Subject: Small long-stroke air gripper

We supply handling parts to machine builders, who bolt them into their own pick-and-place machines. They need a compact pneumatic parallel gripper for parts of up to 0.9 kg, held by friction. We expect to sell 1,000 a year as a mid-priced product: cost matters, but not ahead of force and wear.

Each jaw must travel 9.9 mm, both keeping a common centre. With 30 mm fingers we need 180 N, both jaws together, at 6 bar, whether the part is held from outside or inside. Supply is 2 to 8 bar, and a stroke should take 0.03 s. Users want to trim at least 1 mm per jaw at either end.

With the jaws open it must fit within 80 mm along the jaw travel, 66 mm across and 50 mm high, and weigh no more than 420 g. Less height is welcome, since height adds to the lever on the machine's arm.

Customers' plates take M4 screws from the plate side on 47.5 x 42 mm, and 4 mm dowels on 47.5 x 30 mm, the 47.5 along the jaw travel. Fingers use two M4 screws 8 mm apart and crossed 5 mm keys. Air fittings are M5. Users may add T-slot cylinder switches 5 mm wide.

It runs two shifts in dry factory halls at 5 to 60 °C, and we ask for IP40.

You have machining, grinding, sheet-metal work and assembly in house, with the usual suppliers of castings, profiles, mouldings, heat treatment, coatings and catalogue parts.

## Design

## What 180 N at the fingertips asks of the air

The fingers are the hard part. Their tips stand 30 mm above the jaws, so the grip tries to cock each jaw on its guide, and friction there eats force. I assume 0.15 for greased steel. The payload is easier: 180 N at a finger friction of 0.1 holds 18 N, against a weight of 8.8 N.

The worst structural case is 8 bar with well run-in rails at a friction of 0.1. Each jaw then gives about 154 N at the tip.

## A cylinder that shuttles across the jaws

The familiar layout has a piston and rod moving toward the jaws, with a wedge on the rod. It puts the piston's travel into the height, and the rod takes area from one direction. With 636 mm² of piston, a 10 mm rod leaves 557 mm² and about 158 N that way. The brief wants 180 N both ways.

I lay the drive across the jaws instead. Two pistons are screwed to the inside of the side walls, and a block with a blind bore in each end, the driver cylinder, shuttles between them. There is no rod, and both directions have the full area. Air enters through the fixed pistons, so no hose or passage moves. One driver moves both jaws, which keeps them centred.

## Why the bore is oval

A round bore in the same driver height would be 26.15 mm across: 537 mm² and about 152 N. A round bore with enough area needs 28.5 mm and makes the gripper 2.3 mm taller. That would fit the limit, but height adds to the lever on the machine's arm, so I use the width instead.

The bore is 30 mm wide and 26.15 mm high, and narrows at 45 degrees toward the flange. Its area of 636 mm² gives 381 N at 6 bar. The narrowing leaves solid lower corners for the end stops and switch magnets. The price is milling and polishing an oval.

## Slots at 42.5 degrees

Two rollers on the driver run in slanted slots under the jaws. A driver travel of 10.8 mm gives 9.9 mm at each jaw, so the slots stand at 42.5 degrees.

A gentler 30-degree slot would need 17.1 mm of travel. Each bore would also grow by 6.3 mm, and the 52 mm body would become 71 mm, over the limit. A steeper 55-degree slot saves length but leaves only about 105 N.

The force runs as follows at 6 bar:

- 381 N of thrust less an estimated 33 N of seal drag leaves 348 N.
- The cocked driver divides this by 1.13.
- The slots, with roller and side friction, multiply it by 0.87.
- The jaws cocking on their rails divide it by 1.46.

That leaves 183 N for both jaws.

Without friction at 8 bar, each roller carries 509 / 2 / sin 42.5° = 376 N. On a 3 mm pin with a 2.2 mm lever that is about 310 MPa, which calls for a hardened pin. A PTFE-lined bush in each roller sees about 42 MPa and keeps rolling friction low.

## Keeping the driver and jaws straight

Taken at the ports' axis, the air pushes 13.5 mm below the guide seat, but the rollers resist 1.3 mm above it. At 6 bar this tips the driver with 381 N x 14.8 mm = 5.6 N·m. Four runners slide under the guides and give it a base of 33.4 mm, from a runner's tip to the foot of the driver's other end. The driver has 0.1 mm of play in its track, while the pistons stand 0.2 mm clear of the bores, so the track takes the side load.

Each jaw is 26 mm long. At 8 bar its tip load makes a couple of 154 N x 39.7 mm = 6.1 N·m, or 235 N at each end, shared by two rails. Two shifts of this call for hardened steel on both sides: 42CrMo4 guides and case-hardened 16MnCr5 jaws, ground to 0.05 mm of play in height. The guides are 72 mm long, so an open jaw overhangs its rails by only 0.1 mm.

## Pieces and how they are made

At 1,000 a year, the body suits an extruded aluminium 6061-T6 profile. Shoulders, the thin aprons under the jaws' ends, waist, flange and switch slots all run straight across it. The pocket, holes, seating faces and the corners of flange and aprons are milled, and hard anodising gives the driver a running surface.

The driver is milled from stainless 303, which lets the switches sense its magnets, and nickel-plated. Its 1.4 mm web, taken as a clamped disc of equal area, sees about 62 MPa at 8 bar. The pistons are milled aluminium. Air presses them against their walls, so their screws do not carry the thrust.

Guides and jaws are milled, hardened and ground. The rollers are turned from 100Cr6, hardened and ground to 6.96 mm for 7 mm slots. A moulded acetal cover bridges the middle of the guides and needs draft and even walls.

Screws, pins, bushes, magnets and O-rings are catalogue parts. Each piston ring has a 1.8 mm cord in 1.55 mm of room, a squeeze of 14%.

## Ends of stroke, air and switches

An M4 dog-point screw in each side wall meets a hardened pin in the driver. The pin stands on a flat floor, so the blow does not rely on its press fit. Each screw can shorten the driver's travel by 1.5 mm, or 1.4 mm at the jaws.

The two M5 ports sit in opposite side faces. There is no built-in wiring. Optional switches slide into slots that run along the magnets' travel.

## Assembly and service

Pins, anvils and magnets go into the driver, then the sealed pistons go into its bores, 0.5 mm further than they finally sit. This lets their port seals clear the walls as the body passes over the group. Pilots drop into slots in the walls, and the pistons are screwed on.

The near guide follows, then rollers and jaws. The far guide slides in from the side and makes the jaws captive. Adjusters, locknuts and cover finish the job. For service, with the four guide screws out, both guides lift off their dowels together with the jaws and cover, which bares the rollers. Through 0.8 mm holes in the guides, a pointed nozzle presses grease to the runners.

## Check against the brief

- **Stroke and centring:** met, 9.9 mm per jaw from one driver.
- **Grip force:** to be tested. The sum gives 183 N in either direction, but at a friction of 0.18 it falls to 162 N, so the rails must stay greased. If the test shows less than 180 N, the bore must grow.
- **Payload:** to be tested at 6 bar, where the calculated force gives a factor of two at rest; fast moves use up that margin. Missed at 2 bar, where about 49 N of grip holds only 0.5 kg at rest, or 0.25 kg with the same factor of two. The manual demands a pressure switch in the machine's supply line that stops it from lifting when the air is too low for the part.
- **2 to 8 bar:** to be tested. At 2 bar there is 127 N of thrust against an estimated 75 N of breakout. At 8 bar the barrel is the weak spot, with walls of 1.3 mm at its sides and 0.9 mm beside the stop pins; their stress must be worked out before release.
- **0.03 s stroke:** to be tested. It needs 360 mm/s at the driver and about 32 m/s of air through the 3 mm passages.
- **Trim:** met, 1.4 mm per jaw at either end, where 1 mm is asked.
- **Size:** met, 72.2 x 59.4 x 44.2 mm with jaws open and locknuts included, before the user's fittings; the limits are 80 x 66 x 50 mm.
- **Mass:** met, about 380 g against a limit of 420 g: 160 g of guides and jaws, 120 g of body and pistons, 80 g of driver and 20 g of small parts.
- **Plate, fingers, air and switches:** met, with plate screws on 47.5 x 42 mm and dowels on 47.5 x 30 mm, finger threads M4 at 8 mm with crossed 5 mm keys, M5 ports, and 5.2 mm slot mouths for the 5 mm switches. The plate screws need nuts above the flange, and the waist stops these turning.
- **5 to 60 °C:** to be tested for breakout with cold grease. The materials allow the range: over 40 °C the driver and body differ by less than 0.01 mm across the 0.1 mm track play.
- **IP40:** met by the sizes of the gaps, with fittings in both ports: none lets in a 1 mm wire. The grease holes are 0.8 mm. A 12.8 mm cover would leave 3.7 mm gaps beside the open jaws, so it must be over 20.2 mm wide (12.8 + 2 x 3.7). At 21 mm, less 0.1 mm of draft a side, it overlaps each open jaw by 0.3 mm. This takes finger room: a finger's foot has 15.7 mm of the jaw's length instead of 19.8 mm, and whatever reaches further in must pass over the cover, 1.7 mm above the jaw. The jaws' slots would lie open where they pass the body, so a 2 mm apron on the body closes them from below. The guides close them at the sides, but for 0.5 mm at the open jaws' corners.
- **Two-shift wear:** to be tested.
- **Mid-range price at 1,000 a year:** not costed. The profile die and cover mould must be spread over the volume.

The stops meet metal on metal, with an estimated blow of 1.2 to 1.5 kN at full speed. This keeps the stop short and simple, but it stays open: the pin's seat and the screw's thread must be worked out for the blow, and it needs an endurance test. If either fails, the stops need cushioning. There is no spring, so venting the air frees the part. Two catalogue pilot-operated check valves, which aren't in the model yet, must therefore come in the box, and the manual demands one in the air line near each port, to trap the air if the supply fails. Their leakage, hand release, opening at 2 bar and effect on the 0.03 s need testing. The jaws' lower lips thin to 0.8 mm where the slots leave them, and these need checking under the 8 bar load.

The tests of the check valves hold up the gripper's release, because a falling part can hurt someone. Do you need the full 0.9 kg at 2 bar, which would take a much larger gripper?

design.py (build123d, millimetres) builds the pieces and their assembly, and ends with product, the parts list, where each made piece names the folder of its shop programs. Its other words: bodies: what moves as one, the first standing still; joins: how the copies of a body hold; joints: a tree, each at 0 in the pose drawn; stops: copies that meet at the end of a range; loops: pins that close a linkage; order: each copy with the way it comes from, and how far; show: about six seconds of the product at work; stands: false if it is held, hung or bolted down; mounted: what a wall, door or bench holds; along: threaded on before the wire is fixed; part_of: the larger machine; yearly: how many are made in a year; spec: the ratings, loads, sizes and flows of such a product; aside: pushed off its place meanwhile; drives: what moves each axis; tools: tool points with their payload; tolerances: datums, sizes and fits that matter, by piece.

FILE: design.py
"""Pneumatic parallel gripper, 2 x 9.9 mm stroke, 180 N at 6 bar.

An oval piston is screwed to the inside of each side wall and fed through its middle. The driver
cylinder shuttles on the two, across the guides and along the sensor slots. Its two bushed rollers
run in slanted slots under the jaws.

Pieces: X is jaw travel, Y runs across the guides, Z from flange to jaws; the guides seat on Z = 0.
"""
import math

from build123d import *


# Ratings
STROKE = 9.9  # each jaw
RATED_BAR, MOST_BAR = 6, 8
GRIP_FORCE = 180  # both jaws together, within 10%
STROKE_TIME = 0.03  # seconds
PAYLOAD_KG = 0.9
FINGER_L = 30  # the user's fingers
STEEL_MU, RUN_IN_MU, BUSH_MU = 0.15, 0.1, 0.08  # friction: greased steel at rest, the same at best, a PTFE lining
SEAL_DRAG = 33  # newtons, both piston seals

# Standard parts
M3, M4, M5 = 3, 4, 5
PITCH = {M3: 0.5, M4: 0.7, M5: 0.8}
M3_CLEAR, M4_CLEAR = 3.4, 4.3
CAP_HEAD_D, CAP_HEAD_H, CAP_KEY, CAP_KEY_DEPTH = 7, 4, 3, 2.2  # ISO 4762 M4
FLAT_HEAD_D, FLAT_HEAD_H, COUNTERSINK_D = 5.5, 1.65, 6.3  # ISO 7046 M3
CROSS_SPAN, CROSS_W, CROSS_DEPTH = 3.2, 0.7, 1.8
NUT_FLATS, NUT_CORNERS, NUT_H = 7, 8.1, 3.2  # ISO 4032 M4
SET_KEY, SET_KEY_DEPTH, DOG_D, DOG_L, M4_CHAMFER = 2, 2.5, 2.5, 2, 0.45  # ISO 4028 M4
PIN_D, PIN_L, ANVIL_L, DOWEL_END_R = 3, 10, 6, 1  # ISO 8734, hardened
BUSH_D, BUSH_BORE, BUSH_L = 4.5, 3.02, 3  # ISO 3547 wrapped bush, as fitted
PIN_SEAT_D, PIN_SLIP_D, REAM_STOCK = 2.98, 3.02, 0.2  # reamed for a pin's press fit and slip fit
GUIDE_SCREW_L, PISTON_SCREW_L, COVER_SCREW_L, ADJUSTER_L = 8, 10, 8, 10
EDGE = 0.3  # chamfer on edges and lead-ins
DRILL_POINT = 140

# Body
BODY_W, BODY_H = 52, 31.5
SHOULDER_L, SHOULDER_H, SHOULDER_R = 48.5, 9.3, 2
APRON_T = 2  # under each end, as far out as the guides: closes the jaws' slots from below
WAIST_L, PROFILE_R = 40, 0.3
FLANGE_L, FLANGE_T, FLANGE_CORNER = 54, 4, 4
RELIEF_W, RELIEF_DEPTH = 16, 0.4
# For four M4 screws from the robot's side, whose nuts the waist keeps from turning, and 4 H8 dowels
MOUNT_X, MOUNT_SCREW_Y, MOUNT_DOWEL_Y, MOUNT_DOWEL_D = 23.75, 21, 15, 4
SENSOR_Z, SENSOR_W, SENSOR_DEPTH, SENSOR_MOUTH, SENSOR_LIP = -22.8, 6.5, 4.4, 5.2, 1.2  # T-slot for cylinder switches 5 wide
AXIS_Z = -13.5  # M5 air ports and pistons
PISTON_SCREW_PITCH, PISTON_SCREW_SUNK = 19, 0.6
ADJUSTER_X, ADJUSTER_Z, ADJUSTER_PROUD = 12, -23.3, 0.5  # the far wall repeats the near one
WALL = 5
POCKET_L, POCKET_DEPTH, POCKET_R = 29.4, 29, 3.1  # its floor carries the driver cylinder
TRACK_L, TRACK_DEPTH = 32.7, 18.5  # its flanks guide the driver cylinder
NOTCH_W, NOTCH_L, NOTCH_R = 4.2, 2.8, 0.6  # at the track's corners, for the runners
BAY_L, BAY_W, BAY_DEPTH, BAY_R = 43.6, 21.6, 9.9, 6.5  # for the ears and rollers
PILOT_W, PILOT_X, PILOT_Z, PILOT_H, PILOT_PLAY = 3, 5, -5, 1.4, 0.06  # two slots in each wall locate a piston
GUIDE_THREAD_DEPTH, GUIDE_DRILL_DEPTH = 7.8, 9.2
DOWEL_DEPTH, DOWEL_DRILL_DEPTH = 5.5, 6.5
POCKET_W = BODY_W - 2 * WALL
PILOT_D = PILOT_W - PILOT_PLAY
PILOT_SLOT_DEPTH = PILOT_D / 2 - PILOT_Z

# Guide
GUIDE_L, GUIDE_BACK_L, GUIDE_T, GUIDE_TIP_R = 72, 50, 5.4, 0.8
RAIL_GAP, RAIL_W, RAIL_TOP, RAIL_T, RAIL_EDGE = 13.6, 4.8, 7.3, 3.8, 0.5
RAMP_ANGLE, RAMP_FOOT_R = 30, 3
REBATE_Y = 9.7  # the seat holds down the driver cylinder's runners all along their travel
GUIDE_SCREW_X, GUIDE_SCREW_Y, COUNTERBORE_D, COUNTERBORE_DEPTH = 20, 21, 7.5, 4.1
DOWEL_X, DOWEL_Y, DOWEL_SUNK = 10, 23.5, 0.2
GREASE_X, GREASE_Y, GREASE_D, MOUTH_D = 14, 23, 0.8, 3.3  # open holes for a pointed nozzle, too fine for a 1 mm wire
COVER_SCREW_Y = 19.4
RAIL_Y = RAIL_GAP / 2
RAIL_UNDER = RAIL_TOP - RAIL_T
RAMP_TOP_Y = RAIL_Y + RAIL_W
RAMP_FOOT_Y = RAMP_TOP_Y + (RAIL_TOP - GUIDE_T) / math.tan(math.radians(RAMP_ANGLE))

# Jaw
JAW_L, JAW_W, JAW_TOP = 26, 18.8, 11
JAW_GAP, JAW_UNDER, RAIL_PLAY, NECK_PLAY = 0.4, 0.2, 0.05, 0.1
KEY_W, KEY_DEPTH, KEY_START = 5, 1.1, 12.8  # crossed grooves that key a finger, outside the cover
FINGER_X, FINGER_PITCH = 13.5, 8
FINGER_THREAD_DEPTH, FINGER_DRILL_DEPTH = 4.7, 5.8
TRAVEL, CAM_W, CAM_TOP = 10.8, 7, 2.65  # the driver's travel, and a slanted slot that is open at both ends
CAM_ANGLE = math.degrees(math.atan(STROKE / TRAVEL))
NECK_W = RAIL_GAP - NECK_PLAY
GROOVE_W = RAIL_T + RAIL_PLAY
GROOVE_Z = RAIL_TOP - RAIL_T / 2
KEY_FLOOR = JAW_TOP - KEY_DEPTH

# Driver cylinder
BORE_W, BORE_TOP, BORE_KNEE = 30, -1.4, -16.9  # oval; from the knee it narrows at 45 degrees, past adjuster and magnet
BORE_TOP_R, BORE_KNEE_R, BORE_FOOT_R = 7, 15, 10.5
WEB, ROOT_R, LEAD_IN, LEAD_IN_ANGLE = 1.4, 0.5, 0.6, 30
TRACK_PLAY, POCKET_GAP, STEP_GAP, KEEL_R = 0.1, 0.2, 0.3, 2.7
RUNNER_W, RUNNER_L, RUNNER_T = 3.4, 2.6, 3  # four tongues that slide under the guides
RUNNER_OUTER_R, RUNNER_INNER_R, RUNNER_ROOT_R = 1.9, 1, 1.5
EAR_L, EAR_W, EAR_R, EAR_ROOT_R = 42, 6, 2, 6.5  # carry the drive pins
DRIVE_PIN_X, DRIVE_PIN_DRILL_DEPTH, ROLLER_SEAT_Z, ROLLER_SEAT_W = 18, 7.6, -0.6, 7.6
MAGNET_D, MAGNET_L, MAGNET_X, MAGNET_Z, MAGNET_DEPTH, GLUE_GAP = 4, 4, 11, -25.2, 4.5, 0.05
ANVIL_MOUTH_D, ANVIL_DRILL_D, ANVIL_UNREAMED = 3.4, 2.9, 0.5  # a hardened pin stands on a flat floor in each end and meets the stroke adjuster
ADJUSTER_TIP_Y = BODY_W / 2 + NUT_H + ADJUSTER_PROUD - ADJUSTER_L
DRIVER_L, DRIVER_W = TRACK_L - TRACK_PLAY, POCKET_W - TRAVEL - 2 * POCKET_GAP
DRIVER_TOP, DRIVER_UNDER = -TRACK_PLAY / 2, TRACK_PLAY / 2 - POCKET_DEPTH
KEEL_L, KEEL_TOP, EAR_UNDER = POCKET_L - 2 * POCKET_GAP, STEP_GAP - TRACK_DEPTH, STEP_GAP - BAY_DEPTH
BORE_DEPTH = (DRIVER_W - WEB) / 2
ANVIL_DEPTH = (DRIVER_W + TRAVEL) / 2 - ADJUSTER_TIP_Y
ANVIL_FLOOR = ANVIL_DEPTH + ANVIL_L

# Piston, roller and seals
PISTON_L, PISTON_GAP, PISTON_LAND, PASSAGE_D = 14.7, 0.2, 0.8, 3
SEAT_W, SEAT_RELIEF = 20, 0.4  # beside its seat a piston clears the pocket's round corners
PISTON_SEAL_D, PISTON_CORD, PORT_SEAL_D, PORT_CORD = 25.8, 1.8, 6, 1.5  # metric O-rings, NBR 70
SEAL_GROOVE_W, SEAL_ROOM = 2.3, 1.55  # from the groove's root to the bore: 14% squeeze
GLAND_D, GLAND_DEPTH, GLAND_ANGLE = 8.7, 1.15, 76  # dovetailed: the port seal snaps in and stays
PISTON_THREAD_DEPTH, PISTON_DRILL_DEPTH = 6.5, 8
ROLLER_PLAY, ROLLER_LIFT = 0.04, 0.05
PUSHED_IN = 0.5  # each piston while the body goes over it, so that its port seal clears the wall
SEAL_AT = PISTON_L - PISTON_LAND - SEAL_GROOVE_W / 2
GLAND_FLOOR_D = GLAND_D + 2 * GLAND_DEPTH / math.tan(math.radians(GLAND_ANGLE))
ROLLER_D, ROLLER_L = CAM_W - ROLLER_PLAY, BUSH_L
ROLLER_Z = ROLLER_SEAT_Z + ROLLER_LIFT
DRIVE_PIN_DEPTH = PIN_L - ROLLER_L - ROLLER_LIFT

# Cover
COVER_L, COVER_W, COVER_EAR, COVER_CROWN = 46.4, 21, 10, 12.7  # wide enough to overlap the open jaws
COVER_CROWN_L, COVER_RAMP_L, COVER_BLEND_R, COVER_EDGE_R = 24, 32.4, 2, 0.7
HEAD_RECESS_D = 5.7
COVER_WALL, COVER_GAP, COVER_BOSS_D, COVER_ROOT_R = 1.5, 0.3, 6.4, 0.5
DRAFT, SHUT_OFF_DRAFT = 1, 4


def mirrored(half):
    """A closed outline from its half on the positive side of the first coordinate."""
    return half + [(-u, v) for u, v in reversed(half)]


def quartered(quarter):
    """Corners (x, y, radius) of an outline, counter-clockwise, from those in its first quadrant."""
    half = quarter + [(-x, y, r) for x, y, r in reversed(quarter)]
    return half + [(-x, -y, r) for x, y, r in half]


def rounded(corners, inset=0):
    """The face within corners (x, y, radius), or at a distance inside them."""
    with BuildSketch() as face:
        Polygon(*[(x, y) for x, y, _ in corners], align=None)
        for x, y, radius in corners:
            if radius:
                fillet(face.vertices().sort_by_distance((x, y, 0))[0], radius)
        if inset:
            offset(amount=-inset)
    return face.sketch


def drilled(d, depth, finished_d, finished_depth, mouth=0):
    """The room of a blind hole from z = 0 down: drill point, thread or reamed length, chamfered mouth."""
    top = finished_d / 2
    point = d / 2 / math.tan(math.radians(DRILL_POINT / 2))
    rim = [(top + mouth, 0), (top, -mouth)] if mouth else [(top, 0)]
    with BuildPart() as hole:
        with BuildSketch(Plane.XZ):
            Polygon((0, 0), *rim, (top, -finished_depth), (d / 2, -finished_depth), (d / 2, -depth), (0, -depth - point), align=None)
        revolve(axis=Axis.Z)
    return hole.part


def body_profile(stock=0):
    """The extruded section, with stock on the guide seat and under the flange."""
    waist, shoulder, flange = WAIST_L / 2, SHOULDER_L / 2, FLANGE_L / 2
    lip, floor = waist - SENSOR_LIP, waist - SENSOR_DEPTH
    slot = [(waist, SENSOR_MOUTH / 2), (lip, SENSOR_MOUTH / 2), (lip, SENSOR_W / 2), (floor, SENSOR_W / 2)]
    with BuildSketch() as profile:
        Polygon(*mirrored([
            (RELIEF_W / 2 - RELIEF_DEPTH, RELIEF_DEPTH - BODY_H), (RELIEF_W / 2 + stock, -BODY_H - stock),
            (flange, -BODY_H - stock), (flange, FLANGE_T - BODY_H), (waist, FLANGE_T - BODY_H),
            *[(x, SENSOR_Z - z) for x, z in slot], *[(x, SENSOR_Z + z) for x, z in reversed(slot)],
            (waist, waist - shoulder - SHOULDER_H), (shoulder, -SHOULDER_H), (shoulder, -APRON_T),
            (GUIDE_L / 2, -APRON_T), (GUIDE_L / 2, stock)]), align=None)
        fillet(profile.vertices().filter_by_position(Axis.Y, -SHOULDER_H - 0.1, -SHOULDER_H + 0.1), SHOULDER_R)
        fillet(profile.vertices().filter_by_position(Axis.Y, -APRON_T - 0.1, -APRON_T + 0.1), PROFILE_R)
        fillet(profile.vertices().filter_by_position(Axis.Y, FLANGE_T - BODY_H - 0.1, AXIS_Z + 0.5), PROFILE_R)
    return profile.sketch


def bay_corners():
    """The bays seen from above; their ends run into the track at 45 degrees."""
    run = (BAY_L - POCKET_L) / 2 + 1
    return quartered([(BAY_L / 2, BAY_W / 2, BAY_R), (BAY_L / 2 - run, BAY_W / 2 + run, 0)])


def make_body():
    screw_hole = drilled(M4 - PITCH[M4], GUIDE_DRILL_DEPTH, M4, GUIDE_THREAD_DEPTH)
    dowel_hole = drilled(PIN_D - REAM_STOCK, DOWEL_DRILL_DEPTH, PIN_SEAT_D, DOWEL_DEPTH, EDGE)
    profile, bays = Plane.XZ * body_profile(), rounded(bay_corners())
    with BuildPart() as body:
        extrude(profile, amount=BODY_W / 2, both=True)

        # Flange: cut corners, screw holes and dowel holes
        with BuildSketch(Plane.XY.offset(-BODY_H)):
            Rectangle(FLANGE_L, BODY_W)
            x, y = FLANGE_L / 2, BODY_W / 2
            Polygon(*mirrored([(x - FLANGE_CORNER, -y), (x, FLANGE_CORNER - y), (x, y - FLANGE_CORNER), (x - FLANGE_CORNER, y)]),
                    align=None, mode=Mode.SUBTRACT)
            with GridLocations(2 * MOUNT_X, 2 * MOUNT_SCREW_Y, 2, 2):
                Circle(M4_CLEAR / 2)
            with GridLocations(2 * MOUNT_X, 2 * MOUNT_DOWEL_Y, 2, 2):
                Circle(MOUNT_DOWEL_D / 2)
        extrude(amount=FLANGE_T, mode=Mode.SUBTRACT)

        # Aprons: corners cut to the guides' outline
        with BuildSketch():
            Rectangle(GUIDE_L, BODY_W)
            Polygon(*mirrored([(GUIDE_BACK_L / 2, -BODY_W / 2), (GUIDE_L / 2, -RAMP_TOP_Y), (GUIDE_L / 2, RAMP_TOP_Y), (GUIDE_BACK_L / 2, BODY_W / 2)]),
                    align=None, mode=Mode.SUBTRACT)
        extrude(amount=-SHOULDER_H, mode=Mode.SUBTRACT)

        # Pocket, track and bays of the driver cylinder
        with BuildSketch():
            RectangleRounded(POCKET_L, POCKET_W, POCKET_R)
        extrude(amount=-POCKET_DEPTH, mode=Mode.SUBTRACT)
        with BuildSketch() as track:
            Rectangle(TRACK_L, POCKET_W)
            with GridLocations(TRACK_L - NOTCH_W, 0, 2, 1):
                SlotOverall(POCKET_W + 2 * NOTCH_L, NOTCH_W, rotation=90)
            fillet(track.vertices().sort_by_distance((0, 0, 0))[:4], NOTCH_R)
        extrude(amount=-TRACK_DEPTH, mode=Mode.SUBTRACT)
        extrude(bays, amount=-BAY_DEPTH, mode=Mode.SUBTRACT)

        # Slots in which the pistons' pilots slide down and come to rest
        with BuildSketch():
            with GridLocations(2 * PILOT_X, POCKET_W, 2, 2):
                SlotOverall(2 * PILOT_W, PILOT_W, rotation=90)
        extrude(amount=-PILOT_SLOT_DEPTH, mode=Mode.SUBTRACT)
        chamfer(body.faces().sort_by(Axis.Z)[-1].inner_wires()[0].edges(), EDGE)

        # Guide screws and dowels
        with GridLocations(2 * GUIDE_SCREW_X, 2 * GUIDE_SCREW_Y, 2, 2):
            add(screw_hole, mode=Mode.SUBTRACT)
        with GridLocations(2 * DOWEL_X, 2 * DOWEL_Y, 2, 2):
            add(dowel_hole, mode=Mode.SUBTRACT)

        # Each side wall: M5 air port, two piston screws, stroke adjuster
        for side in (1, -1):
            wall = Plane((0, side * BODY_W / 2, 0), x_dir=(-side, 0, 0), z_dir=(0, side, 0))
            with BuildSketch(wall):
                with Locations((0, AXIS_Z)):
                    Circle(M5 / 2)
                    with GridLocations(0, PISTON_SCREW_PITCH, 1, 2):
                        Circle(M3_CLEAR / 2)
                with Locations((-ADJUSTER_X, ADJUSTER_Z)):
                    Circle(M4 / 2)
            extrude(amount=-WALL - POCKET_R / 2, mode=Mode.SUBTRACT)
            with Locations(wall * Pos(0, AXIS_Z, -PISTON_SCREW_SUNK)):
                with GridLocations(0, PISTON_SCREW_PITCH, 1, 2):
                    CounterSinkHole(M3_CLEAR / 2, COUNTERSINK_D / 2, WALL, 90)
    return body.part


def guide_outline():
    """The guide seen from above, counter-clockwise from the rail's inner edge."""
    return mirrored([(GUIDE_L / 2, RAIL_Y), (GUIDE_L / 2, RAMP_TOP_Y), (GUIDE_BACK_L / 2, BODY_W / 2)])


def make_guide():
    with BuildPart() as guide:
        # Plate, ramp and rail
        with BuildSketch(Plane.YZ) as section:
            Polygon((REBATE_Y, 0), (BODY_W / 2, 0), (BODY_W / 2, GUIDE_T), (RAMP_FOOT_Y, GUIDE_T), (RAMP_TOP_Y, RAIL_TOP),
                    (RAIL_Y, RAIL_TOP), (RAIL_Y, RAIL_UNDER), (REBATE_Y, RAIL_UNDER), align=None)
            fillet(section.vertices().sort_by_distance((RAMP_FOOT_Y, GUIDE_T, 0))[0], RAMP_FOOT_R)
            chamfer(section.vertices().group_by(Axis.X)[0], RAIL_EDGE)
            chamfer(section.vertices().sort_by_distance((REBATE_Y, 0, 0))[0], EDGE)
        extrude(amount=GUIDE_L / 2, both=True)

        # Ends cut back toward the rail's tips
        with BuildSketch() as outline:
            Polygon(*guide_outline(), align=None)
            fillet(outline.vertices().group_by(Axis.Y)[0], GUIDE_TIP_R)
        extrude(amount=RAIL_TOP, mode=Mode.INTERSECT)
        chamfer(guide.edges().filter_by(Plane.XY).filter_by_position(Axis.Y, RAMP_FOOT_Y + 1, BODY_W), EDGE)

        # Screws, dowels, grease holes and the cover's thread
        with Locations((0, GUIDE_SCREW_Y, GUIDE_T)):
            with GridLocations(2 * GUIDE_SCREW_X, 0, 2, 1):
                CounterBoreHole(M4_CLEAR / 2, COUNTERBORE_D / 2, COUNTERBORE_DEPTH)
                CounterSinkHole(COUNTERBORE_D / 2, COUNTERBORE_D / 2 + EDGE, COUNTERBORE_DEPTH, 90)
        for x, y, d in ((DOWEL_X, DOWEL_Y, PIN_SLIP_D), (GREASE_X, GREASE_Y, GREASE_D)):
            with Locations((x, y, GUIDE_T), (-x, y, GUIDE_T)):
                CounterSinkHole(d / 2, MOUTH_D / 2, counter_sink_angle=90)
        with Locations(Pos(DOWEL_X, DOWEL_Y) * Rot(180, 0, 0), Pos(-DOWEL_X, DOWEL_Y) * Rot(180, 0, 0)):
            CounterSinkHole(PIN_SLIP_D / 2, MOUTH_D / 2, GUIDE_T / 2, 90)
        with Locations((0, COVER_SCREW_Y, GUIDE_T)):
            Hole(M3 / 2)
    return guide.part


def cam_point(along, across=0):
    """A point (x, y) of the right jaw: along the slanted slot from its middle toward open, and across it toward the outer end."""
    sin, cos = math.sin(math.radians(CAM_ANGLE)), math.cos(math.radians(CAM_ANGLE))
    return DRIVE_PIN_X - (JAW_GAP + STROKE) / 2 - along * sin + across * cos, along * cos + across * sin


def make_right_jaw():
    finger_hole = drilled(M4 - PITCH[M4], FINGER_DRILL_DEPTH, M4, FINGER_THREAD_DEPTH)
    with BuildPart() as jaw:
        # Block with a groove for each rail
        with BuildSketch(Plane.XY.offset(JAW_UNDER)):
            Rectangle(JAW_L, JAW_W, align=(Align.MIN, Align.CENTER))
        extrude(amount=JAW_TOP - JAW_UNDER)
        chamfer(jaw.faces().sort_by(Axis.Z)[-1].edges(), EDGE)
        with BuildSketch(Plane.YZ):
            with Locations((0, GROOVE_Z)):
                Rectangle(JAW_W, GROOVE_W)
                Rectangle(NECK_W, GROOVE_W, mode=Mode.SUBTRACT)
        extrude(amount=JAW_L, mode=Mode.SUBTRACT)

        # Key grooves and M4 threads for a finger
        with BuildSketch(Plane.XY.offset(KEY_FLOOR)):
            SlotCenterPoint(((KEY_START + JAW_L) / 2, 0), (JAW_L, 0), KEY_W)
            with Locations((FINGER_X, 0)):
                Rectangle(KEY_W, JAW_W)
        extrude(amount=KEY_DEPTH, mode=Mode.SUBTRACT)
        with Locations((FINGER_X, 0, KEY_FLOOR), (FINGER_X + FINGER_PITCH, 0, KEY_FLOOR)):
            add(finger_hole, mode=Mode.SUBTRACT)

        # Slanted slot for the roller, right through, with a lead-in at its mouth
        with BuildSketch(Pos(cam_point(0)) * Rot(0, 0, CAM_ANGLE) * Location(Plane.XZ)):
            Polygon(*mirrored([(CAM_W / 2 + EDGE, JAW_UNDER), (CAM_W / 2, JAW_UNDER + EDGE), (CAM_W / 2, CAM_TOP)]), align=None)
        extrude(amount=JAW_L, both=True, mode=Mode.SUBTRACT)
    return jaw.part


def make_left_jaw():
    with BuildPart() as jaw:
        add(mirror(make_right_jaw(), Plane.YZ, mode=Mode.PRIVATE))
    return jaw.part


def bore_corners():
    """The oval bore about the air port's axis, its wide side toward the jaws."""
    x, top, knee = BORE_W / 2, BORE_TOP - AXIS_Z, BORE_KNEE - AXIS_Z
    return [(x, top, BORE_TOP_R), (-x, top, BORE_TOP_R), (-x, knee, BORE_KNEE_R), (0, knee - x, BORE_FOOT_R), (x, knee, BORE_KNEE_R)]


def driver_corners():
    """The driver cylinder seen from above: an ear at each side and a runner at each corner."""
    side, end = DRIVER_L / 2, DRIVER_W / 2
    return quartered([(EAR_L / 2, EAR_W / 2, EAR_R), (side, (EAR_W + EAR_L) / 2 - side, EAR_ROOT_R), (side, end + RUNNER_L, RUNNER_OUTER_R),
                      (side - RUNNER_W, end + RUNNER_L, RUNNER_INNER_R), (side - RUNNER_W, end, RUNNER_ROOT_R)])


def chamber():
    """The room of one bore, from its mouth at z = 0 down; the lead-in runs on through the runners."""
    bore = rounded(bore_corners())
    with BuildPart() as room:
        extrude(Pos(0, 0, -LEAD_IN) * bore, amount=LEAD_IN - BORE_DEPTH)
        fillet(room.faces().sort_by(Axis.Z)[0].edges(), ROOT_R)
        extrude(Pos(0, 0, -LEAD_IN) * bore, amount=LEAD_IN + RUNNER_L + EDGE, taper=-LEAD_IN_ANGLE)
    return room.part


def make_driver_cylinder():
    pin_hole = drilled(PIN_D - REAM_STOCK, DRIVE_PIN_DRILL_DEPTH, PIN_SEAT_D, DRIVE_PIN_DEPTH, EDGE)
    outline, bore = Pos(0, 0, DRIVER_TOP) * rounded(driver_corners()), chamber()
    with BuildPart() as driver:
        # Top with runners and ears
        extrude(outline, amount=EAR_UNDER - DRIVER_TOP)
        chamfer(driver.faces().sort_by(Axis.Z)[-1].edges(), EDGE)
        with BuildSketch(Plane.XY.offset(-RUNNER_T)):
            Rectangle(EAR_L, POCKET_W)
            Rectangle(EAR_L, DRIVER_W, mode=Mode.SUBTRACT)
        extrude(amount=-BAY_DEPTH, mode=Mode.SUBTRACT)

        # Barrel, and the narrower keel that passes the sensor slots and slides on the pocket's floor
        with BuildSketch(Plane.XY.offset(EAR_UNDER)):
            Rectangle(DRIVER_L, DRIVER_W)
        extrude(amount=KEEL_TOP - EAR_UNDER)
        with BuildSketch(Plane.XY.offset(KEEL_TOP)):
            RectangleRounded(KEEL_L, DRIVER_W, KEEL_R)
        extrude(amount=DRIVER_UNDER - KEEL_TOP)
        chamfer(driver.faces().sort_by(Axis.Z)[0].edges(), EDGE)

        # Each end: a bore, a magnet's seat and an anvil's seat
        for side in (1, -1):
            end = Plane((0, side * DRIVER_W / 2, 0), x_dir=(-side, 0, 0), z_dir=(0, side, 0))
            with Locations(end * Pos(0, AXIS_Z)):
                add(bore, mode=Mode.SUBTRACT)
            with Locations(end * Pos(MAGNET_X, MAGNET_Z)):
                Hole((MAGNET_D + GLUE_GAP) / 2, MAGNET_DEPTH)
            with Locations(end * Pos(-ADJUSTER_X, ADJUSTER_Z)):
                Hole(ANVIL_MOUTH_D / 2, ANVIL_DEPTH)
                Hole(PIN_SEAT_D / 2, ANVIL_FLOOR - ANVIL_UNREAMED)
                Hole(ANVIL_DRILL_D / 2, ANVIL_FLOOR)

        # Seats of the rollers and their drive pins
        with BuildSketch(Plane.XY.offset(ROLLER_SEAT_Z)):
            with GridLocations(2 * DRIVE_PIN_X + ROLLER_SEAT_W, 0, 2, 1):
                SlotCenterToCenter(ROLLER_SEAT_W, ROLLER_SEAT_W)
        extrude(amount=-ROLLER_SEAT_Z, mode=Mode.SUBTRACT)
        with Locations((DRIVE_PIN_X, 0, ROLLER_SEAT_Z), (-DRIVE_PIN_X, 0, ROLLER_SEAT_Z)):
            add(pin_hole, mode=Mode.SUBTRACT)
    return driver.part


def make_piston():
    screw_hole = drilled(M3 - PITCH[M3], PISTON_DRILL_DEPTH, M3, PISTON_THREAD_DEPTH)
    outline, root = rounded(bore_corners(), PISTON_GAP), rounded(bore_corners(), SEAL_ROOM)
    with BuildPart() as piston:
        # The face that seats on the wall is z = 0
        extrude(outline, amount=-PISTON_L)
        chamfer(piston.edges().filter_by(Plane.XY), EDGE)
        with BuildSketch():
            Circle(BORE_W)
            Rectangle(SEAT_W, 2 * BORE_W, mode=Mode.SUBTRACT)
        extrude(amount=-SEAT_RELIEF, mode=Mode.SUBTRACT)
        with BuildSketch(Plane.XY.offset(-SEAL_AT)):
            Circle(BORE_W)
            add(root, mode=Mode.SUBTRACT)
        extrude(amount=SEAL_GROOVE_W / 2, both=True, mode=Mode.SUBTRACT)

        # Air passage with the gland of the port seal, and two threads
        Hole(PASSAGE_D / 2)
        Cone(GLAND_FLOOR_D / 2, GLAND_D / 2, GLAND_DEPTH, align=(Align.CENTER, Align.CENTER, Align.MAX), mode=Mode.SUBTRACT)
        with GridLocations(0, PISTON_SCREW_PITCH, 1, 2):
            add(screw_hole, mode=Mode.SUBTRACT)

        # Two pilots
        with BuildSketch():
            with Locations((PILOT_X, PILOT_Z - AXIS_Z), (-PILOT_X, PILOT_Z - AXIS_Z)):
                Circle(PILOT_D / 2)
        extrude(amount=PILOT_H)
        chamfer(piston.edges().group_by(Axis.Z)[-1], EDGE)
    return piston.part


def make_roller():
    with BuildPart() as roller:
        with BuildSketch():
            Circle(ROLLER_D / 2)
        extrude(amount=ROLLER_L)
        chamfer(roller.edges().filter_by(GeomType.CIRCLE), EDGE)
        with Locations((0, 0, ROLLER_L)):
            CounterSinkHole(BUSH_D / 2, BUSH_D / 2 + EDGE, counter_sink_angle=90)
    return roller.part


def cover_arch():
    """The opening under the cover, drawn on the YZ plane: it follows the ramps and clears rails and jaws."""
    rail, jaw = RAIL_TOP + COVER_GAP, JAW_W / 2 + COVER_GAP
    roof = JAW_TOP + COVER_GAP
    lean = (roof - rail) * math.tan(math.radians(SHUT_OFF_DRAFT))
    with BuildSketch(Plane.YZ) as arch:
        Polygon(*mirrored([(RAMP_FOOT_Y + 2 * COVER_GAP, GUIDE_T), (RAMP_TOP_Y + COVER_GAP / 3, rail), (jaw + lean, rail), (jaw, roof)]), align=None)
        fillet(arch.vertices().filter_by_position(Axis.Y, RAIL_TOP, COVER_CROWN), COVER_ROOT_R)
    return arch.sketch


def cover_form(inset=0):
    """The bridge as a solid, with draft all round; with an inset, the room inside it."""
    slope = math.atan2(COVER_CROWN - COVER_EAR, (COVER_RAMP_L - COVER_CROWN_L) / 2)
    shift = inset * math.tan(slope / 2)
    with BuildPart() as form:
        with BuildSketch(Plane.XY.offset(GUIDE_T)):
            Rectangle(COVER_W - 2 * inset, COVER_L - 2 * inset)
        extrude(amount=COVER_CROWN - GUIDE_T + 1, taper=DRAFT)
        with BuildSketch(Plane.YZ) as side:
            Polygon(*mirrored([(COVER_L, 0), (COVER_L, COVER_EAR - inset), (COVER_RAMP_L / 2 - shift, COVER_EAR - inset),
                               (COVER_CROWN_L / 2 - shift, COVER_CROWN - inset)]), align=None)
            fillet(side.vertices().filter_by_position(Axis.X, -COVER_L / 2, COVER_L / 2), COVER_BLEND_R)
        extrude(amount=COVER_W, both=True, mode=Mode.INTERSECT)
    return form.part


def corners_above_seat(solid):
    """The edges at which two faces meet at an angle, but for those of the lowest face."""
    faces, corners = solid.faces().sort_by(Axis.Z), []
    for edge in solid.edges() - faces[0].edges():
        normals = [face.normal_at(edge @ 0.5) for face in faces if edge in face.edges()]
        if normals[0].get_angle(normals[-1]) > 10:
            corners.append(edge)
    return corners


def cover_room():
    """The hollow under the cover, around its two screw bosses."""
    inside = cover_form(COVER_WALL)
    boss_l = 2 * (COVER_L / 2 - COVER_SCREW_Y) + COVER_BOSS_D
    with BuildPart() as room:
        add(inside)
        with BuildSketch(Plane.XY.offset(GUIDE_T)):
            with GridLocations(0, COVER_L, 1, 2):
                SlotOverall(boss_l, COVER_BOSS_D, rotation=90)
        extrude(amount=COVER_EAR - GUIDE_T, taper=-DRAFT, mode=Mode.SUBTRACT)
        fillet(corners_above_seat(room.part), COVER_ROOT_R)
    return room.part


def make_cover():
    outside, room, arch = cover_form(), cover_room(), cover_arch()
    with BuildPart() as cover:
        add(outside)
        fillet(corners_above_seat(cover.part), COVER_EDGE_R)
        add(room, mode=Mode.SUBTRACT)
        extrude(arch, amount=COVER_W, both=True, mode=Mode.SUBTRACT)

        # Seats of the countersunk screws
        rim = (COUNTERSINK_D - HEAD_RECESS_D) / 2
        with GridLocations(0, 2 * COVER_SCREW_Y, 1, 2):
            with Locations((0, 0, COVER_EAR)):
                Hole(HEAD_RECESS_D / 2, rim)
                Hole(M3_CLEAR / 2)
            with Locations((0, 0, COVER_EAR - rim)):
                CounterSinkHole(M3_CLEAR / 2, HEAD_RECESS_D / 2, FLAT_HEAD_H, 90)
    return cover.part


def make_guide_screw():
    with BuildPart() as screw:
        Cylinder(CAP_HEAD_D / 2, CAP_HEAD_H, align=(Align.CENTER, Align.CENTER, Align.MIN))
        Cylinder(M4 / 2, GUIDE_SCREW_L, align=(Align.CENTER, Align.CENTER, Align.MAX))
        ends = screw.edges().filter_by(GeomType.CIRCLE).sort_by(Axis.Z)
        chamfer([ends[0], ends[-1]], M4_CHAMFER)
        with BuildSketch(Plane.XY.offset(CAP_HEAD_H)):
            RegularPolygon(CAP_KEY / 2, 6, major_radius=False)
        extrude(amount=-CAP_KEY_DEPTH, mode=Mode.SUBTRACT)
    return screw.part


def countersunk_screw(length):
    """ISO 7046 M3 with a cross recess; the head's top is z = 0."""
    with BuildPart() as screw:
        with BuildSketch(Plane.XZ):
            Polygon((0, 0), (FLAT_HEAD_D / 2, 0), (FLAT_HEAD_D / 2, (FLAT_HEAD_D - COUNTERSINK_D) / 2), (M3 / 2, -FLAT_HEAD_H),
                    (M3 / 2, EDGE - length), (M3 / 2 - EDGE, -length), (0, -length), align=None)
        revolve(axis=Axis.Z)
        for plane in (Plane.XZ, Plane.YZ):
            with BuildSketch(plane):
                Polygon(*mirrored([(CROSS_W / 2, -CROSS_DEPTH), (CROSS_SPAN / 2, 0)]), align=None)
            extrude(amount=CROSS_W / 2, both=True, mode=Mode.SUBTRACT)
    return screw.part


def make_piston_screw():
    return countersunk_screw(PISTON_SCREW_L)


def make_cover_screw():
    return countersunk_screw(COVER_SCREW_L)


def make_adjuster():
    with BuildPart() as screw:
        Cylinder(M4 / 2, ADJUSTER_L - DOG_L, align=(Align.CENTER, Align.CENTER, Align.MAX))
        chamfer(screw.edges().filter_by(GeomType.CIRCLE), M4_CHAMFER)
        Cylinder(DOG_D / 2, ADJUSTER_L, align=(Align.CENTER, Align.CENTER, Align.MAX))
        with BuildSketch():
            RegularPolygon(SET_KEY / 2, 6, major_radius=False)
        extrude(amount=-SET_KEY_DEPTH, mode=Mode.SUBTRACT)
    return screw.part


def make_locknut():
    with BuildPart() as nut:
        Cylinder(NUT_CORNERS / 2, NUT_H, align=(Align.CENTER, Align.CENTER, Align.MIN))
        chamfer(nut.edges().filter_by(GeomType.CIRCLE), M4_CHAMFER)
        Hole(M4 / 2)
        with BuildSketch():
            RegularPolygon(NUT_FLATS / 2, 6, major_radius=False)
        extrude(amount=NUT_H, mode=Mode.INTERSECT)
    return nut.part


def hardened_pin(length):
    with BuildPart() as pin:
        Cylinder(PIN_D / 2, length, align=(Align.CENTER, Align.CENTER, Align.MIN))
        chamfer(pin.edges().filter_by(GeomType.CIRCLE), EDGE)
    return pin.part


def make_drive_pin():
    return hardened_pin(PIN_L)


def make_anvil():
    return hardened_pin(ANVIL_L)


def make_dowel():
    with BuildPart() as dowel:
        Cylinder(PIN_D / 2, PIN_L, align=(Align.CENTER, Align.CENTER, Align.MIN))
        chamfer(dowel.edges().sort_by(Axis.Z)[0], EDGE)
        fillet(dowel.edges().sort_by(Axis.Z)[-1], DOWEL_END_R)
    return dowel.part


def make_bush():
    with BuildPart() as bush:
        Cylinder(BUSH_D / 2, BUSH_L, align=(Align.CENTER, Align.CENTER, Align.MIN))
        Hole(BUSH_BORE / 2)
        chamfer(bush.edges().filter_by(GeomType.CIRCLE), EDGE / 2)
    return bush.part


def make_magnet():
    with BuildPart() as magnet:
        Cylinder(MAGNET_D / 2, MAGNET_L, align=(Align.CENTER, Align.CENTER, Align.MIN))
        chamfer(magnet.edges().filter_by(GeomType.CIRCLE), EDGE / 2)
    return magnet.part


def make_piston_seal():
    """A round O-ring, as it lies stretched by 1% in the oval groove."""
    path = rounded(bore_corners(), SEAL_ROOM / 2).wire()
    with BuildPart() as ring:
        with BuildSketch(Plane(path @ 0, z_dir=path % 0)):
            Circle(PISTON_CORD / 2)
        sweep(path=path)
    return ring.part


def make_port_seal():
    with BuildPart() as ring:
        Torus((PORT_SEAL_D + PORT_CORD) / 2, PORT_CORD / 2)
    return ring.part


POSE = Location(Plane((0, 0, GUIDE_L / 2), x_dir=(0, 0, -1), z_dir=(0, -1, 0)))
SIDES = [Rot(0, 0, 0), Rot(0, 0, 180)]  # near, far
OUTWARD = Location(Plane((0, 0, 0), x_dir=(-1, 0, 0), z_dir=(0, 1, 0)))
DRIVER = POSE * Pos(0, -TRAVEL / 2, 0)


def at(x, y, z):
    """A point of the gripper in the frame of the product."""
    return [round(v, 3) for v in (POSE * Pos(x, y, z)).position]


def way(x, y, z):
    """A direction of the gripper in the frame of the product."""
    return [round(a - b, 4) for a, b in zip(at(x, y, z), at(0, 0, 0))]


def on_sides(x, y, z, base=POSE):
    """The same place on the near and the far side, z pointing out of the wall."""
    return [base * side * Pos(x, y, z) * OUTWARD for side in SIDES]

if __name__ == "__main__":
    guide, piston, roller, bush, magnet = make_guide(), make_piston(), make_roller(), make_bush(), make_magnet()
    drive_pin, anvil, dowel = make_drive_pin(), make_anvil(), make_dowel()
    guide_screw, piston_screw, cover_screw = make_guide_screw(), make_piston_screw(), make_cover_screw()
    adjuster, locknut, piston_seal, port_seal = make_adjuster(), make_locknut(), make_piston_seal(), make_port_seal()
    pistons = on_sides(0, POCKET_W / 2, AXIS_Z)
    guides = [POSE * side for side in SIDES]
    rollers = [DRIVER * side * Pos(DRIVE_PIN_X, 0, ROLLER_Z) for side in SIDES]
    assembly = Compound(children=[
        POSE * make_body(),  # Body-1
        *[place * guide for place in guides],  # Guide
        POSE * Pos(JAW_GAP / 2, 0, 0) * make_right_jaw(),  # Right jaw-1
        POSE * Pos(-JAW_GAP / 2, 0, 0) * make_left_jaw(),  # Left jaw-1
        DRIVER * make_driver_cylinder(),  # Driver cylinder-1
        *[place * Pos(0, 0, ROLLER_L - PIN_L) * drive_pin for place in rollers],  # Drive pin
        *[place * roller for place in rollers],  # Roller
        *[place * bush for place in rollers],  # Roller bush
        *[place * anvil for place in on_sides(ADJUSTER_X, DRIVER_W / 2 - ANVIL_FLOOR, ADJUSTER_Z, DRIVER)],  # Anvil
        *[place * magnet for place in on_sides(-MAGNET_X, DRIVER_W / 2 - MAGNET_DEPTH, MAGNET_Z, DRIVER)],  # Magnet
        *[place * piston for place in pistons],  # Piston
        *[place * Pos(0, 0, -SEAL_AT) * piston_seal for place in pistons],  # Piston seal
        *[place * Pos(0, 0, -GLAND_DEPTH / 2) * port_seal for place in pistons],  # Port seal
        *[place * Pos(0, s * PISTON_SCREW_PITCH / 2, WALL - PISTON_SCREW_SUNK) * piston_screw for place in pistons for s in (1, -1)],  # Piston screw
        *[place * Pos(s * DOWEL_X, DOWEL_Y, GUIDE_T - DOWEL_SUNK - PIN_L) * dowel for place in guides for s in (1, -1)],  # Dowel
        *[place * Pos(s * GUIDE_SCREW_X, GUIDE_SCREW_Y, GUIDE_T - COUNTERBORE_DEPTH) * guide_screw for place in guides for s in (1, -1)],  # Guide screw
        *[place * adjuster for place in on_sides(ADJUSTER_X, ADJUSTER_TIP_Y + ADJUSTER_L, ADJUSTER_Z)],  # Stroke adjuster
        *[place * Rot(0, 0, 90) * locknut for place in on_sides(ADJUSTER_X, BODY_W / 2, ADJUSTER_Z)],  # Locknut
        POSE * make_cover(),  # Cover-1
        *[place * Pos(0, COVER_SCREW_Y, COVER_EAR) * Rot(0, 0, 45) * cover_screw for place in guides],  # Cover screw
    ])

UP, DOWN, NEAR, FAR = way(0, 0, 1), way(0, 0, -1), way(0, 1, 0), way(0, -1, 0)
BORE_AREA = rounded(bore_corners()).area
THRUST = BORE_AREA * RATED_BAR / 10
CAM_X, CAM_Y = math.sin(math.radians(CAM_ANGLE)), math.cos(math.radians(CAM_ANGLE))
CAM_Z = (JAW_UNDER + ROLLER_Z + ROLLER_L) / 2
JAW_ASIDE = (JAW_W - NECK_W) / 2 + 1  # how far from the near rail a jaw is set down
DRIVER_COPIES = ["Driver cylinder-1", *[f"{name}-{n}" for name in ("Drive pin", "Anvil", "Magnet") for n in (1, 2)]]


def grip_force(bar, mu):
    """Both jaws at the fingertips, after seals, track, rollers and rails: 183 N at the rated pressure with STEEL_MU."""
    thrust = BORE_AREA * bar / 10 - SEAL_DRAG
    track = 1 + 2 * mu * (CAM_Z - AXIS_Z) / (DRIVER_W + RUNNER_L)
    cam = 1 / math.tan(math.radians(CAM_ANGLE) + math.asin(BUSH_MU * PIN_D / ROLLER_D)) - mu
    rails = 1 + 2 * mu * (JAW_TOP + FINGER_L - CAM_Z) / JAW_L
    return thrust * cam / track / rails


def copies(name, count):
    return [f"{name}-{n + 1}" for n in range(count)]


def thread(d, start, end, male=False):
    return {"male": male, "d": d, "pitch": PITCH[d], "from": list(start), "to": list(end)}


def countersunk(length):
    return {"bought": f"ISO 7046 M3x{length} countersunk screw, cross recess, with thread lock", "material": "steel", "finish": "zinc steel",
            "threads": [thread(M3, (0, 0, -FLAT_HEAD_H), (0, 0, -length), male=True)]}


def pin(length, fit):
    return {"bought": f"ISO 8734 {PIN_D}x{length} hardened dowel pin, {fit}", "material": "bearing steel 100Cr6", "finish": "steel"}


def places(band, *points, **more):
    return [{"at": list(point), "place": band, **more} for point in points]


def oval_flats(inset):
    """A point on each straight stretch of the oval, about the air port's axis: top, sides, slopes."""
    x, top, knee = BORE_W / 2, BORE_TOP - AXIS_Z, BORE_KNEE - AXIS_Z
    slope = inset / math.sqrt(2)
    return [(0, top - inset), *[(s * (x - inset), top - BORE_TOP_R - 1) for s in (1, -1)],
            *[(s * (0.6 * x - slope), knee - 0.4 * x + slope) for s in (1, -1)]]


def jaw_tolerances(hand):
    """From the lower flank and the floor of a rail groove, and the inner end."""
    x, lip = hand * JAW_L / 2, (JAW_W + NECK_W) / 4
    low, high = GROOVE_Z - GROOVE_W / 2, GROOVE_Z + GROOVE_W / 2
    cam = [(hand * u, v, CAM_Z) for u, v in (cam_point(0, s * CAM_W / 2) for s in (1, -1))]
    keys = [point for s in (1, -1) for point in ((hand * (FINGER_X + s * KEY_W / 2), lip, JAW_TOP - KEY_DEPTH / 2),
                                                 (hand * (FINGER_X + FINGER_PITCH), s * KEY_W / 2, JAW_TOP - KEY_DEPTH / 2))]
    return {"general": "ISO 2768-mK", "datums": [[x, lip, low], [x, NECK_W / 2, GROOVE_Z], [0, 0, GROOVE_Z]],
            "features": [*places(0.005, (x, -lip, low), (x, lip, high), (x, -lip, high), ra=0.4), *places(0.01, (x, -NECK_W / 2, GROOVE_Z), *cam, ra=0.4),
                         *places(0.02, *keys), *places(0.05, (hand * 3, 0, JAW_UNDER), (x, 0, CAM_TOP))]}


def piston_steps(n, outward):
    return {"group": f"piston {n}", "steps": [
        {"put": [f"Piston-{n}"]},
        {"put": [f"Piston seal-{n}"], "from": [-v for v in outward], "travel": 5},
        {"put": [f"Port seal-{n}"], "from": outward, "travel": 5}]}


product = {
    "name": "Pneumatic parallel gripper",
    "yearly": 1000,
    "pieces": {
        "Body": {"folder": "body", "material": "aluminium 6061-T6", "finish": "black anodised",
                 "threads": [thread(d, (s * x, s * BODY_W / 2, z), (s * x, s * POCKET_W / 2, z))
                             for d, x, z in ((M5, 0, AXIS_Z), (M4, ADJUSTER_X, ADJUSTER_Z)) for s in (1, -1)]},
        "Guide": {"folder": "guide", "material": "alloy steel 42CrMo4", "finish": "#574f47 steel"},
        "Right jaw": {"folder": "right_jaw", "material": "case-hardening steel 16MnCr5", "finish": "#7d7062 steel"},
        "Left jaw": {"folder": "left_jaw", "material": "case-hardening steel 16MnCr5", "finish": "#7d7062 steel"},
        "Driver cylinder": {"folder": "driver_cylinder", "material": "stainless steel 303", "finish": "nickel"},
        "Piston": {"folder": "piston", "material": "aluminium 6061-T6", "finish": "anodised aluminium"},
        "Roller": {"folder": "roller", "material": "bearing steel 100Cr6", "finish": "steel"},
        "Cover": {"folder": "cover", "material": "acetal (POM)", "finish": "#dcc000 plastic"},
        "Drive pin": pin(PIN_L, "h6"),
        "Anvil": pin(ANVIL_L, "m6"),
        "Dowel": pin(PIN_L, "m6"),
        "Roller bush": {"bought": f"ISO 3547 wrapped plain bush {PIN_D}x{BUSH_D}x{BUSH_L}, steel-backed, PTFE-lined", "material": "steel", "finish": "zinc steel"},
        "Magnet": {"bought": f"MAGNET {MAGNET_D}x{MAGNET_L}"},
        "Piston seal": {"bought": f"ISO 3601 O-ring {PISTON_SEAL_D}x{PISTON_CORD}, NBR 70", "material": "rubber NBR", "finish": "black rubber"},
        "Port seal": {"bought": f"ORING {PORT_SEAL_D}x{PORT_CORD}", "material": "rubber NBR"},
        "Piston screw": countersunk(PISTON_SCREW_L),
        "Cover screw": countersunk(COVER_SCREW_L),
        "Guide screw": {"bought": f"ISO4762 M4x{GUIDE_SCREW_L} with thread lock", "finish": "#8a8378 steel"},
        "Stroke adjuster": {"bought": f"ISO 4028 M4x{ADJUSTER_L} set screw with dog point, 45H", "material": "steel", "finish": "zinc steel",
                            "threads": [thread(M4, (0, 0, 0), (0, 0, DOG_L - ADJUSTER_L), male=True)]},
        "Locknut": {"bought": "ISO4032 M4", "finish": "zinc steel"},
    },
    "bodies": {
        "frame": ["Body-1"],
        "driver": DRIVER_COPIES,
        "right roller": ["Roller-1", "Roller bush-1"],
        "left roller": ["Roller-2", "Roller bush-2"],
        "right jaw": ["Right jaw-1"],
        "left jaw": ["Left jaw-1"],
    },
    "joins": [
        *[[copy, "Driver cylinder-1", "press"] for copy in copies("Drive pin", 2) + copies("Anvil", 2)],
        *[[f"Roller bush-{n}", f"Roller-{n}", "press"] for n in (1, 2)],
        *[[magnet, "Driver cylinder-1", "glue"] for magnet in copies("Magnet", 2)],
        *[[dowel, "Body-1", "press"] for dowel in copies("Dowel", 4)],
    ],
    "joints": [
        {"name": "cylinder", "type": "slide", "on": "frame", "moves": "driver", "at": at(0, -TRAVEL / 2, AXIS_Z), "axis": NEAR, "range": [0, TRAVEL]},
        *[{"name": f"{hand} jaw", "type": "slide", "on": "frame", "moves": f"{hand} jaw", "at": at(s * JAW_L / 2, 0, GROOVE_Z),
           "axis": way(s, 0, 0), "range": [0, STROKE]} for hand, s in (("right", 1), ("left", -1))],
        *[{"name": f"{hand} roller", "type": "hinge", "on": "driver", "moves": f"{hand} roller",
           "at": at(s * DRIVE_PIN_X, -TRAVEL / 2, CAM_Z), "axis": UP} for hand, s in (("right", 1), ("left", -1))],
    ],
    "loops": [{"between": [f"{hand} jaw", f"{hand} roller"], "type": "slot", "at": at(s * DRIVE_PIN_X, -TRAVEL / 2, CAM_Z),
               "axis": UP, "along": way(-s * CAM_X, CAM_Y, 0)} for hand, s in (("right", 1), ("left", -1))],
    # The adjusters are set for the whole stroke; each can shorten it by 1.5 mm, and a longer screw by more
    "stops": [
        {"joint": "cylinder", "at": 0, "between": ["Anvil-2", "Stroke adjuster-2"]},
        {"joint": "cylinder", "at": TRAVEL, "between": ["Anvil-1", "Stroke adjuster-1"]},
    ],
    # No electrics: the user's 5/2 valve feeds the two M5 ports. The pistons stand and the barrel travels.
    # Piston-2 opens the jaws and Piston-1 closes them with the same force; only the first is named
    "drives": [{"joint": "cylinder", "by": ["Piston-2", "Driver cylinder-1"], "rated": round(THRUST),
                "peak": round(BORE_AREA * MOST_BAR / 10), "speed": round(TRAVEL / STROKE_TIME), "brake": False}],
    # The load hangs between the user's two fingers; the point is one finger's seat
    "tools": [{"on": "Right jaw-1", "at": at(JAW_GAP / 2 + FINGER_X, 0, KEY_FLOOR), "payload_kg": PAYLOAD_KG}],
    "order": [
        {"put": ["Driver cylinder-1"]},
        {"put": copies("Drive pin", 2), "from": UP, "travel": 12},
        # Each anvil is pressed home on its floor, which takes the blow at the end of the stroke
        {"put": ["Anvil-1", "Magnet-1"], "from": NEAR, "travel": 12},
        {"put": ["Anvil-2", "Magnet-2"], "from": FAR, "travel": 12},
        piston_steps(1, NEAR), {"put": ["@piston 1"], "from": NEAR, "travel": 20},
        piston_steps(2, FAR), {"put": ["@piston 2"], "from": FAR, "travel": 20},
        # The oval bores clock the pistons. The body goes over the greased drive, at mid-stroke, until the pilots rest in their slots
        {"put": ["Body-1"], "from": DOWN, "travel": 35, "aside": {
            **{copy: way(0, TRAVEL / 2, 0) for copy in DRIVER_COPIES},
            **{f"{name}-{n}": way(0, s * PUSHED_IN, 0) for name in ("Piston", "Piston seal", "Port seal") for n, s in ((1, -1), (2, 1))}}},
        # The driver is pushed to each end in turn, where its web backs the piston that is being screwed on
        {"put": ["Piston screw-1", "Piston screw-2"], "from": NEAR, "travel": 15},
        {"put": ["Piston screw-3", "Piston screw-4"], "from": FAR, "travel": 15},
        {"put": ["Dowel-1", "Dowel-2"], "from": UP, "travel": 12},
        {"put": ["Guide-1"], "from": UP, "travel": 12},
        {"put": ["Guide screw-1", "Guide screw-2"], "from": UP, "travel": 20},
        *[step for n in (1, 2) for step in (
            {"group": f"roller {n}", "steps": [{"put": [f"Roller-{n}"]}, {"put": [f"Roller bush-{n}"], "from": UP, "travel": 6}]},
            {"put": [f"@roller {n}"], "from": UP, "travel": 12})],
        # Each jaw is set on its roller and slid along its slot onto the near rail, which then holds it square
        *[{"put": [jaw], "path": [way(s * JAW_ASIDE * STROKE / TRAVEL, -JAW_ASIDE, 0), way(0, 0, 15)]}
          for jaw, s in (("Right jaw-1", 1), ("Left jaw-1", -1))],
        # The far guide stops on the jaws' necks, within the reach of its dowels' chamfers
        {"put": ["Guide-2"], "from": FAR, "travel": 25},
        {"put": ["Dowel-3", "Dowel-4"], "from": UP, "travel": 18},
        {"put": ["Guide screw-3", "Guide screw-4"], "from": UP, "travel": 20},
        {"put": ["Stroke adjuster-1"], "from": NEAR, "travel": 12},
        {"put": ["Stroke adjuster-2"], "from": FAR, "travel": 12},
        {"put": ["Locknut-1"], "from": NEAR, "travel": 8},
        {"put": ["Locknut-2"], "from": FAR, "travel": 8},
        {"put": ["Cover-1"], "from": UP, "travel": 12},
        {"put": copies("Cover screw", 2), "from": UP, "travel": 15},
    ],
    "show": [
        {"move": {"cylinder": TRAVEL}, "seconds": 1.5},
        {"move": {"cylinder": 0}, "seconds": 1.5},
        {"move": {"cylinder": TRAVEL}, "seconds": 1},
        {"move": {"cylinder": TRAVEL / 3}, "seconds": 0.8},
        {"move": {"cylinder": TRAVEL}, "seconds": 0.6},
        {"move": {"cylinder": 0}, "seconds": 0.6},
    ],
    "tolerances": {
        "Body": {"general": "ISO 2768-mK",
                 "datums": [[SHOULDER_L / 2 - 1, 0, 0], [TRACK_L / 2, 0, AXIS_Z], [PILOT_X, POCKET_W / 2, AXIS_Z]],
                 "features": [*[{"at": [sx * DOWEL_X, sy * DOWEL_Y, -DOWEL_DEPTH / 2], "size": "H7", "position": 0.02} for sx in (1, -1) for sy in (1, -1)],
                              *[{"at": [sx * MOUNT_X, sy * MOUNT_DOWEL_Y, FLANGE_T / 2 - BODY_H], "size": "H8", "position": 0.04}
                                for sx in (1, -1) for sy in (1, -1)],
                              *[{"at": [0, sy * (POCKET_W / 2 + 1), AXIS_Z + sz * PISTON_SCREW_PITCH / 2], "d": M3_CLEAR, "position": 0.06}
                                for sy in (1, -1) for sz in (1, -1)],
                              *places(0.02, (-TRACK_L / 2, 0, AXIS_Z), (0, 0, -POCKET_DEPTH), ra=0.8),
                              *places(0.05, (PILOT_X, -POCKET_W / 2, AXIS_Z)),
                              *[feature for sx in (1, -1) for y in (POCKET_W / 2 + 1, -POCKET_W / 2 - 1) for feature in places(
                                  0.02, (sx * PILOT_X, y, -PILOT_SLOT_DEPTH), *[(sx * PILOT_X + s * PILOT_W / 2, y, PILOT_Z) for s in (1, -1)])]]},
        "Guide": {"general": "ISO 2768-mK", "datums": [[0, RAMP_FOOT_Y, 0], [0, RAIL_Y, GROOVE_Z], [DOWEL_X, DOWEL_Y, GUIDE_T / 2]],
                  "features": [*[{"at": [s * DOWEL_X, DOWEL_Y, GUIDE_T / 2], "size": "H9", "position": 0.02} for s in (1, -1)],
                               *places(0.005, (0, JAW_W / 2 - 1, RAIL_UNDER), (0, JAW_W / 2 - 1, RAIL_TOP), ra=0.4)]},
        "Right jaw": jaw_tolerances(1),
        "Left jaw": jaw_tolerances(-1),
        "Roller": {"general": "ISO 2768-fH", "datums": [[0, (ROLLER_D + BUSH_D) / 4, 0], [BUSH_D / 2, 0, ROLLER_L / 2]],
                   "features": [{"at": [BUSH_D / 2, 0, ROLLER_L / 2], "size": "H6"},
                                {"at": [ROLLER_D / 2, 0, ROLLER_L / 2], "size": "h6", "position": 0.01, "ra": 0.2}]},
        "Driver cylinder": {"general": "ISO 2768-mK", "datums": [[0, 0, DRIVER_UNDER], [DRIVER_L / 2, 0, AXIS_Z], [MAGNET_X / 2 + 2, DRIVER_W / 2, DRIVER_UNDER + 1]],
                            "features": [*places(0.02, (-DRIVER_L / 2, 0, AXIS_Z), (0, 0, DRIVER_TOP), ra=0.8),
                                         *places(0.05, (MAGNET_X / 2 + 2, -DRIVER_W / 2, DRIVER_UNDER + 1), (0, WEB / 2, AXIS_Z), (0, -WEB / 2, AXIS_Z)),
                                         *places(0.03, *[(x, s * DRIVER_W / 4, AXIS_Z + z) for x, z in oval_flats(0) for s in (1, -1)], ra=0.4),
                                         *[{"at": [s * DRIVE_PIN_X, 0, ROLLER_SEAT_Z - DRIVE_PIN_DEPTH / 2], "size": "H7", "position": 0.04} for s in (1, -1)],
                                         *[{"at": [s * ADJUSTER_X, s * (DRIVER_W / 2 - ANVIL_L), ADJUSTER_Z], "size": "H7", "position": 0.1} for s in (1, -1)]]},
        "Piston": {"general": "ISO 2768-mK",
                   "datums": [[GLAND_D, 0, 0], *[[s * PILOT_X + PILOT_D / 2, PILOT_Z - AXIS_Z, PILOT_H / 2] for s in (1, -1)]],
                   "features": [*[{"at": [s * PILOT_X + PILOT_D / 2, PILOT_Z - AXIS_Z, PILOT_H / 2], "size": "h9", "position": 0.02} for s in (1, -1)],
                                *[{"at": [0, s * PISTON_SCREW_PITCH / 2, -PISTON_THREAD_DEPTH / 2], "d": M3, "position": 0.06} for s in (1, -1)],
                                *places(0.02, *[(x, y, -PISTON_L / 2) for x, y in oval_flats(PISTON_GAP)]),
                                *places(0.02, *[(x, y, -SEAL_AT) for x, y in oval_flats(SEAL_ROOM)], ra=0.8),
                                *places(0.03, (PORT_SEAL_D / 2, 0, -GLAND_DEPTH), ra=0.8), *places(0.05, (GLAND_D, 0, -PISTON_L))]},
    },
    "stands": False,
    "mounted": ["Body-1"],
    "part_of": "handling robot",
    "spec": {
        "grams": 380,
        "ip": 40,
        "celsius": [5, 60],
        "mates": [["Body-1", "M5"]],
        # Each jaw gets half of the thrust
        "work": [{"drive": "cylinder", "by": "fluid", "out": f"{hand} jaw", "travel": STROKE, "newtons": GRIP_FORCE / 2,
                  "rated": round(THRUST / 2)} for hand in ("right", "left")],
        "loads": [{"in": "Driver cylinder-1", "bar": MOST_BAR},
                  *[{"on": jaw, "newtons": round(grip_force(MOST_BAR, RUN_IN_MU) / 2), "way": way(s, 0, 0), "at": at(s * FINGER_X, 0, JAW_TOP + FINGER_L)}
                    for jaw, s in (("Right jaw-1", 1), ("Left jaw-1", -1))]],
        "flows": [{"of": "air", "bar": RATED_BAR, "in": at(0, s * (BODY_W / 2 - 1), AXIS_Z),
                   "out": at(0, s * (POCKET_W / 2 - PISTON_L), AXIS_Z), "bore": 2.5} for s in (1, -1)],
    },
}
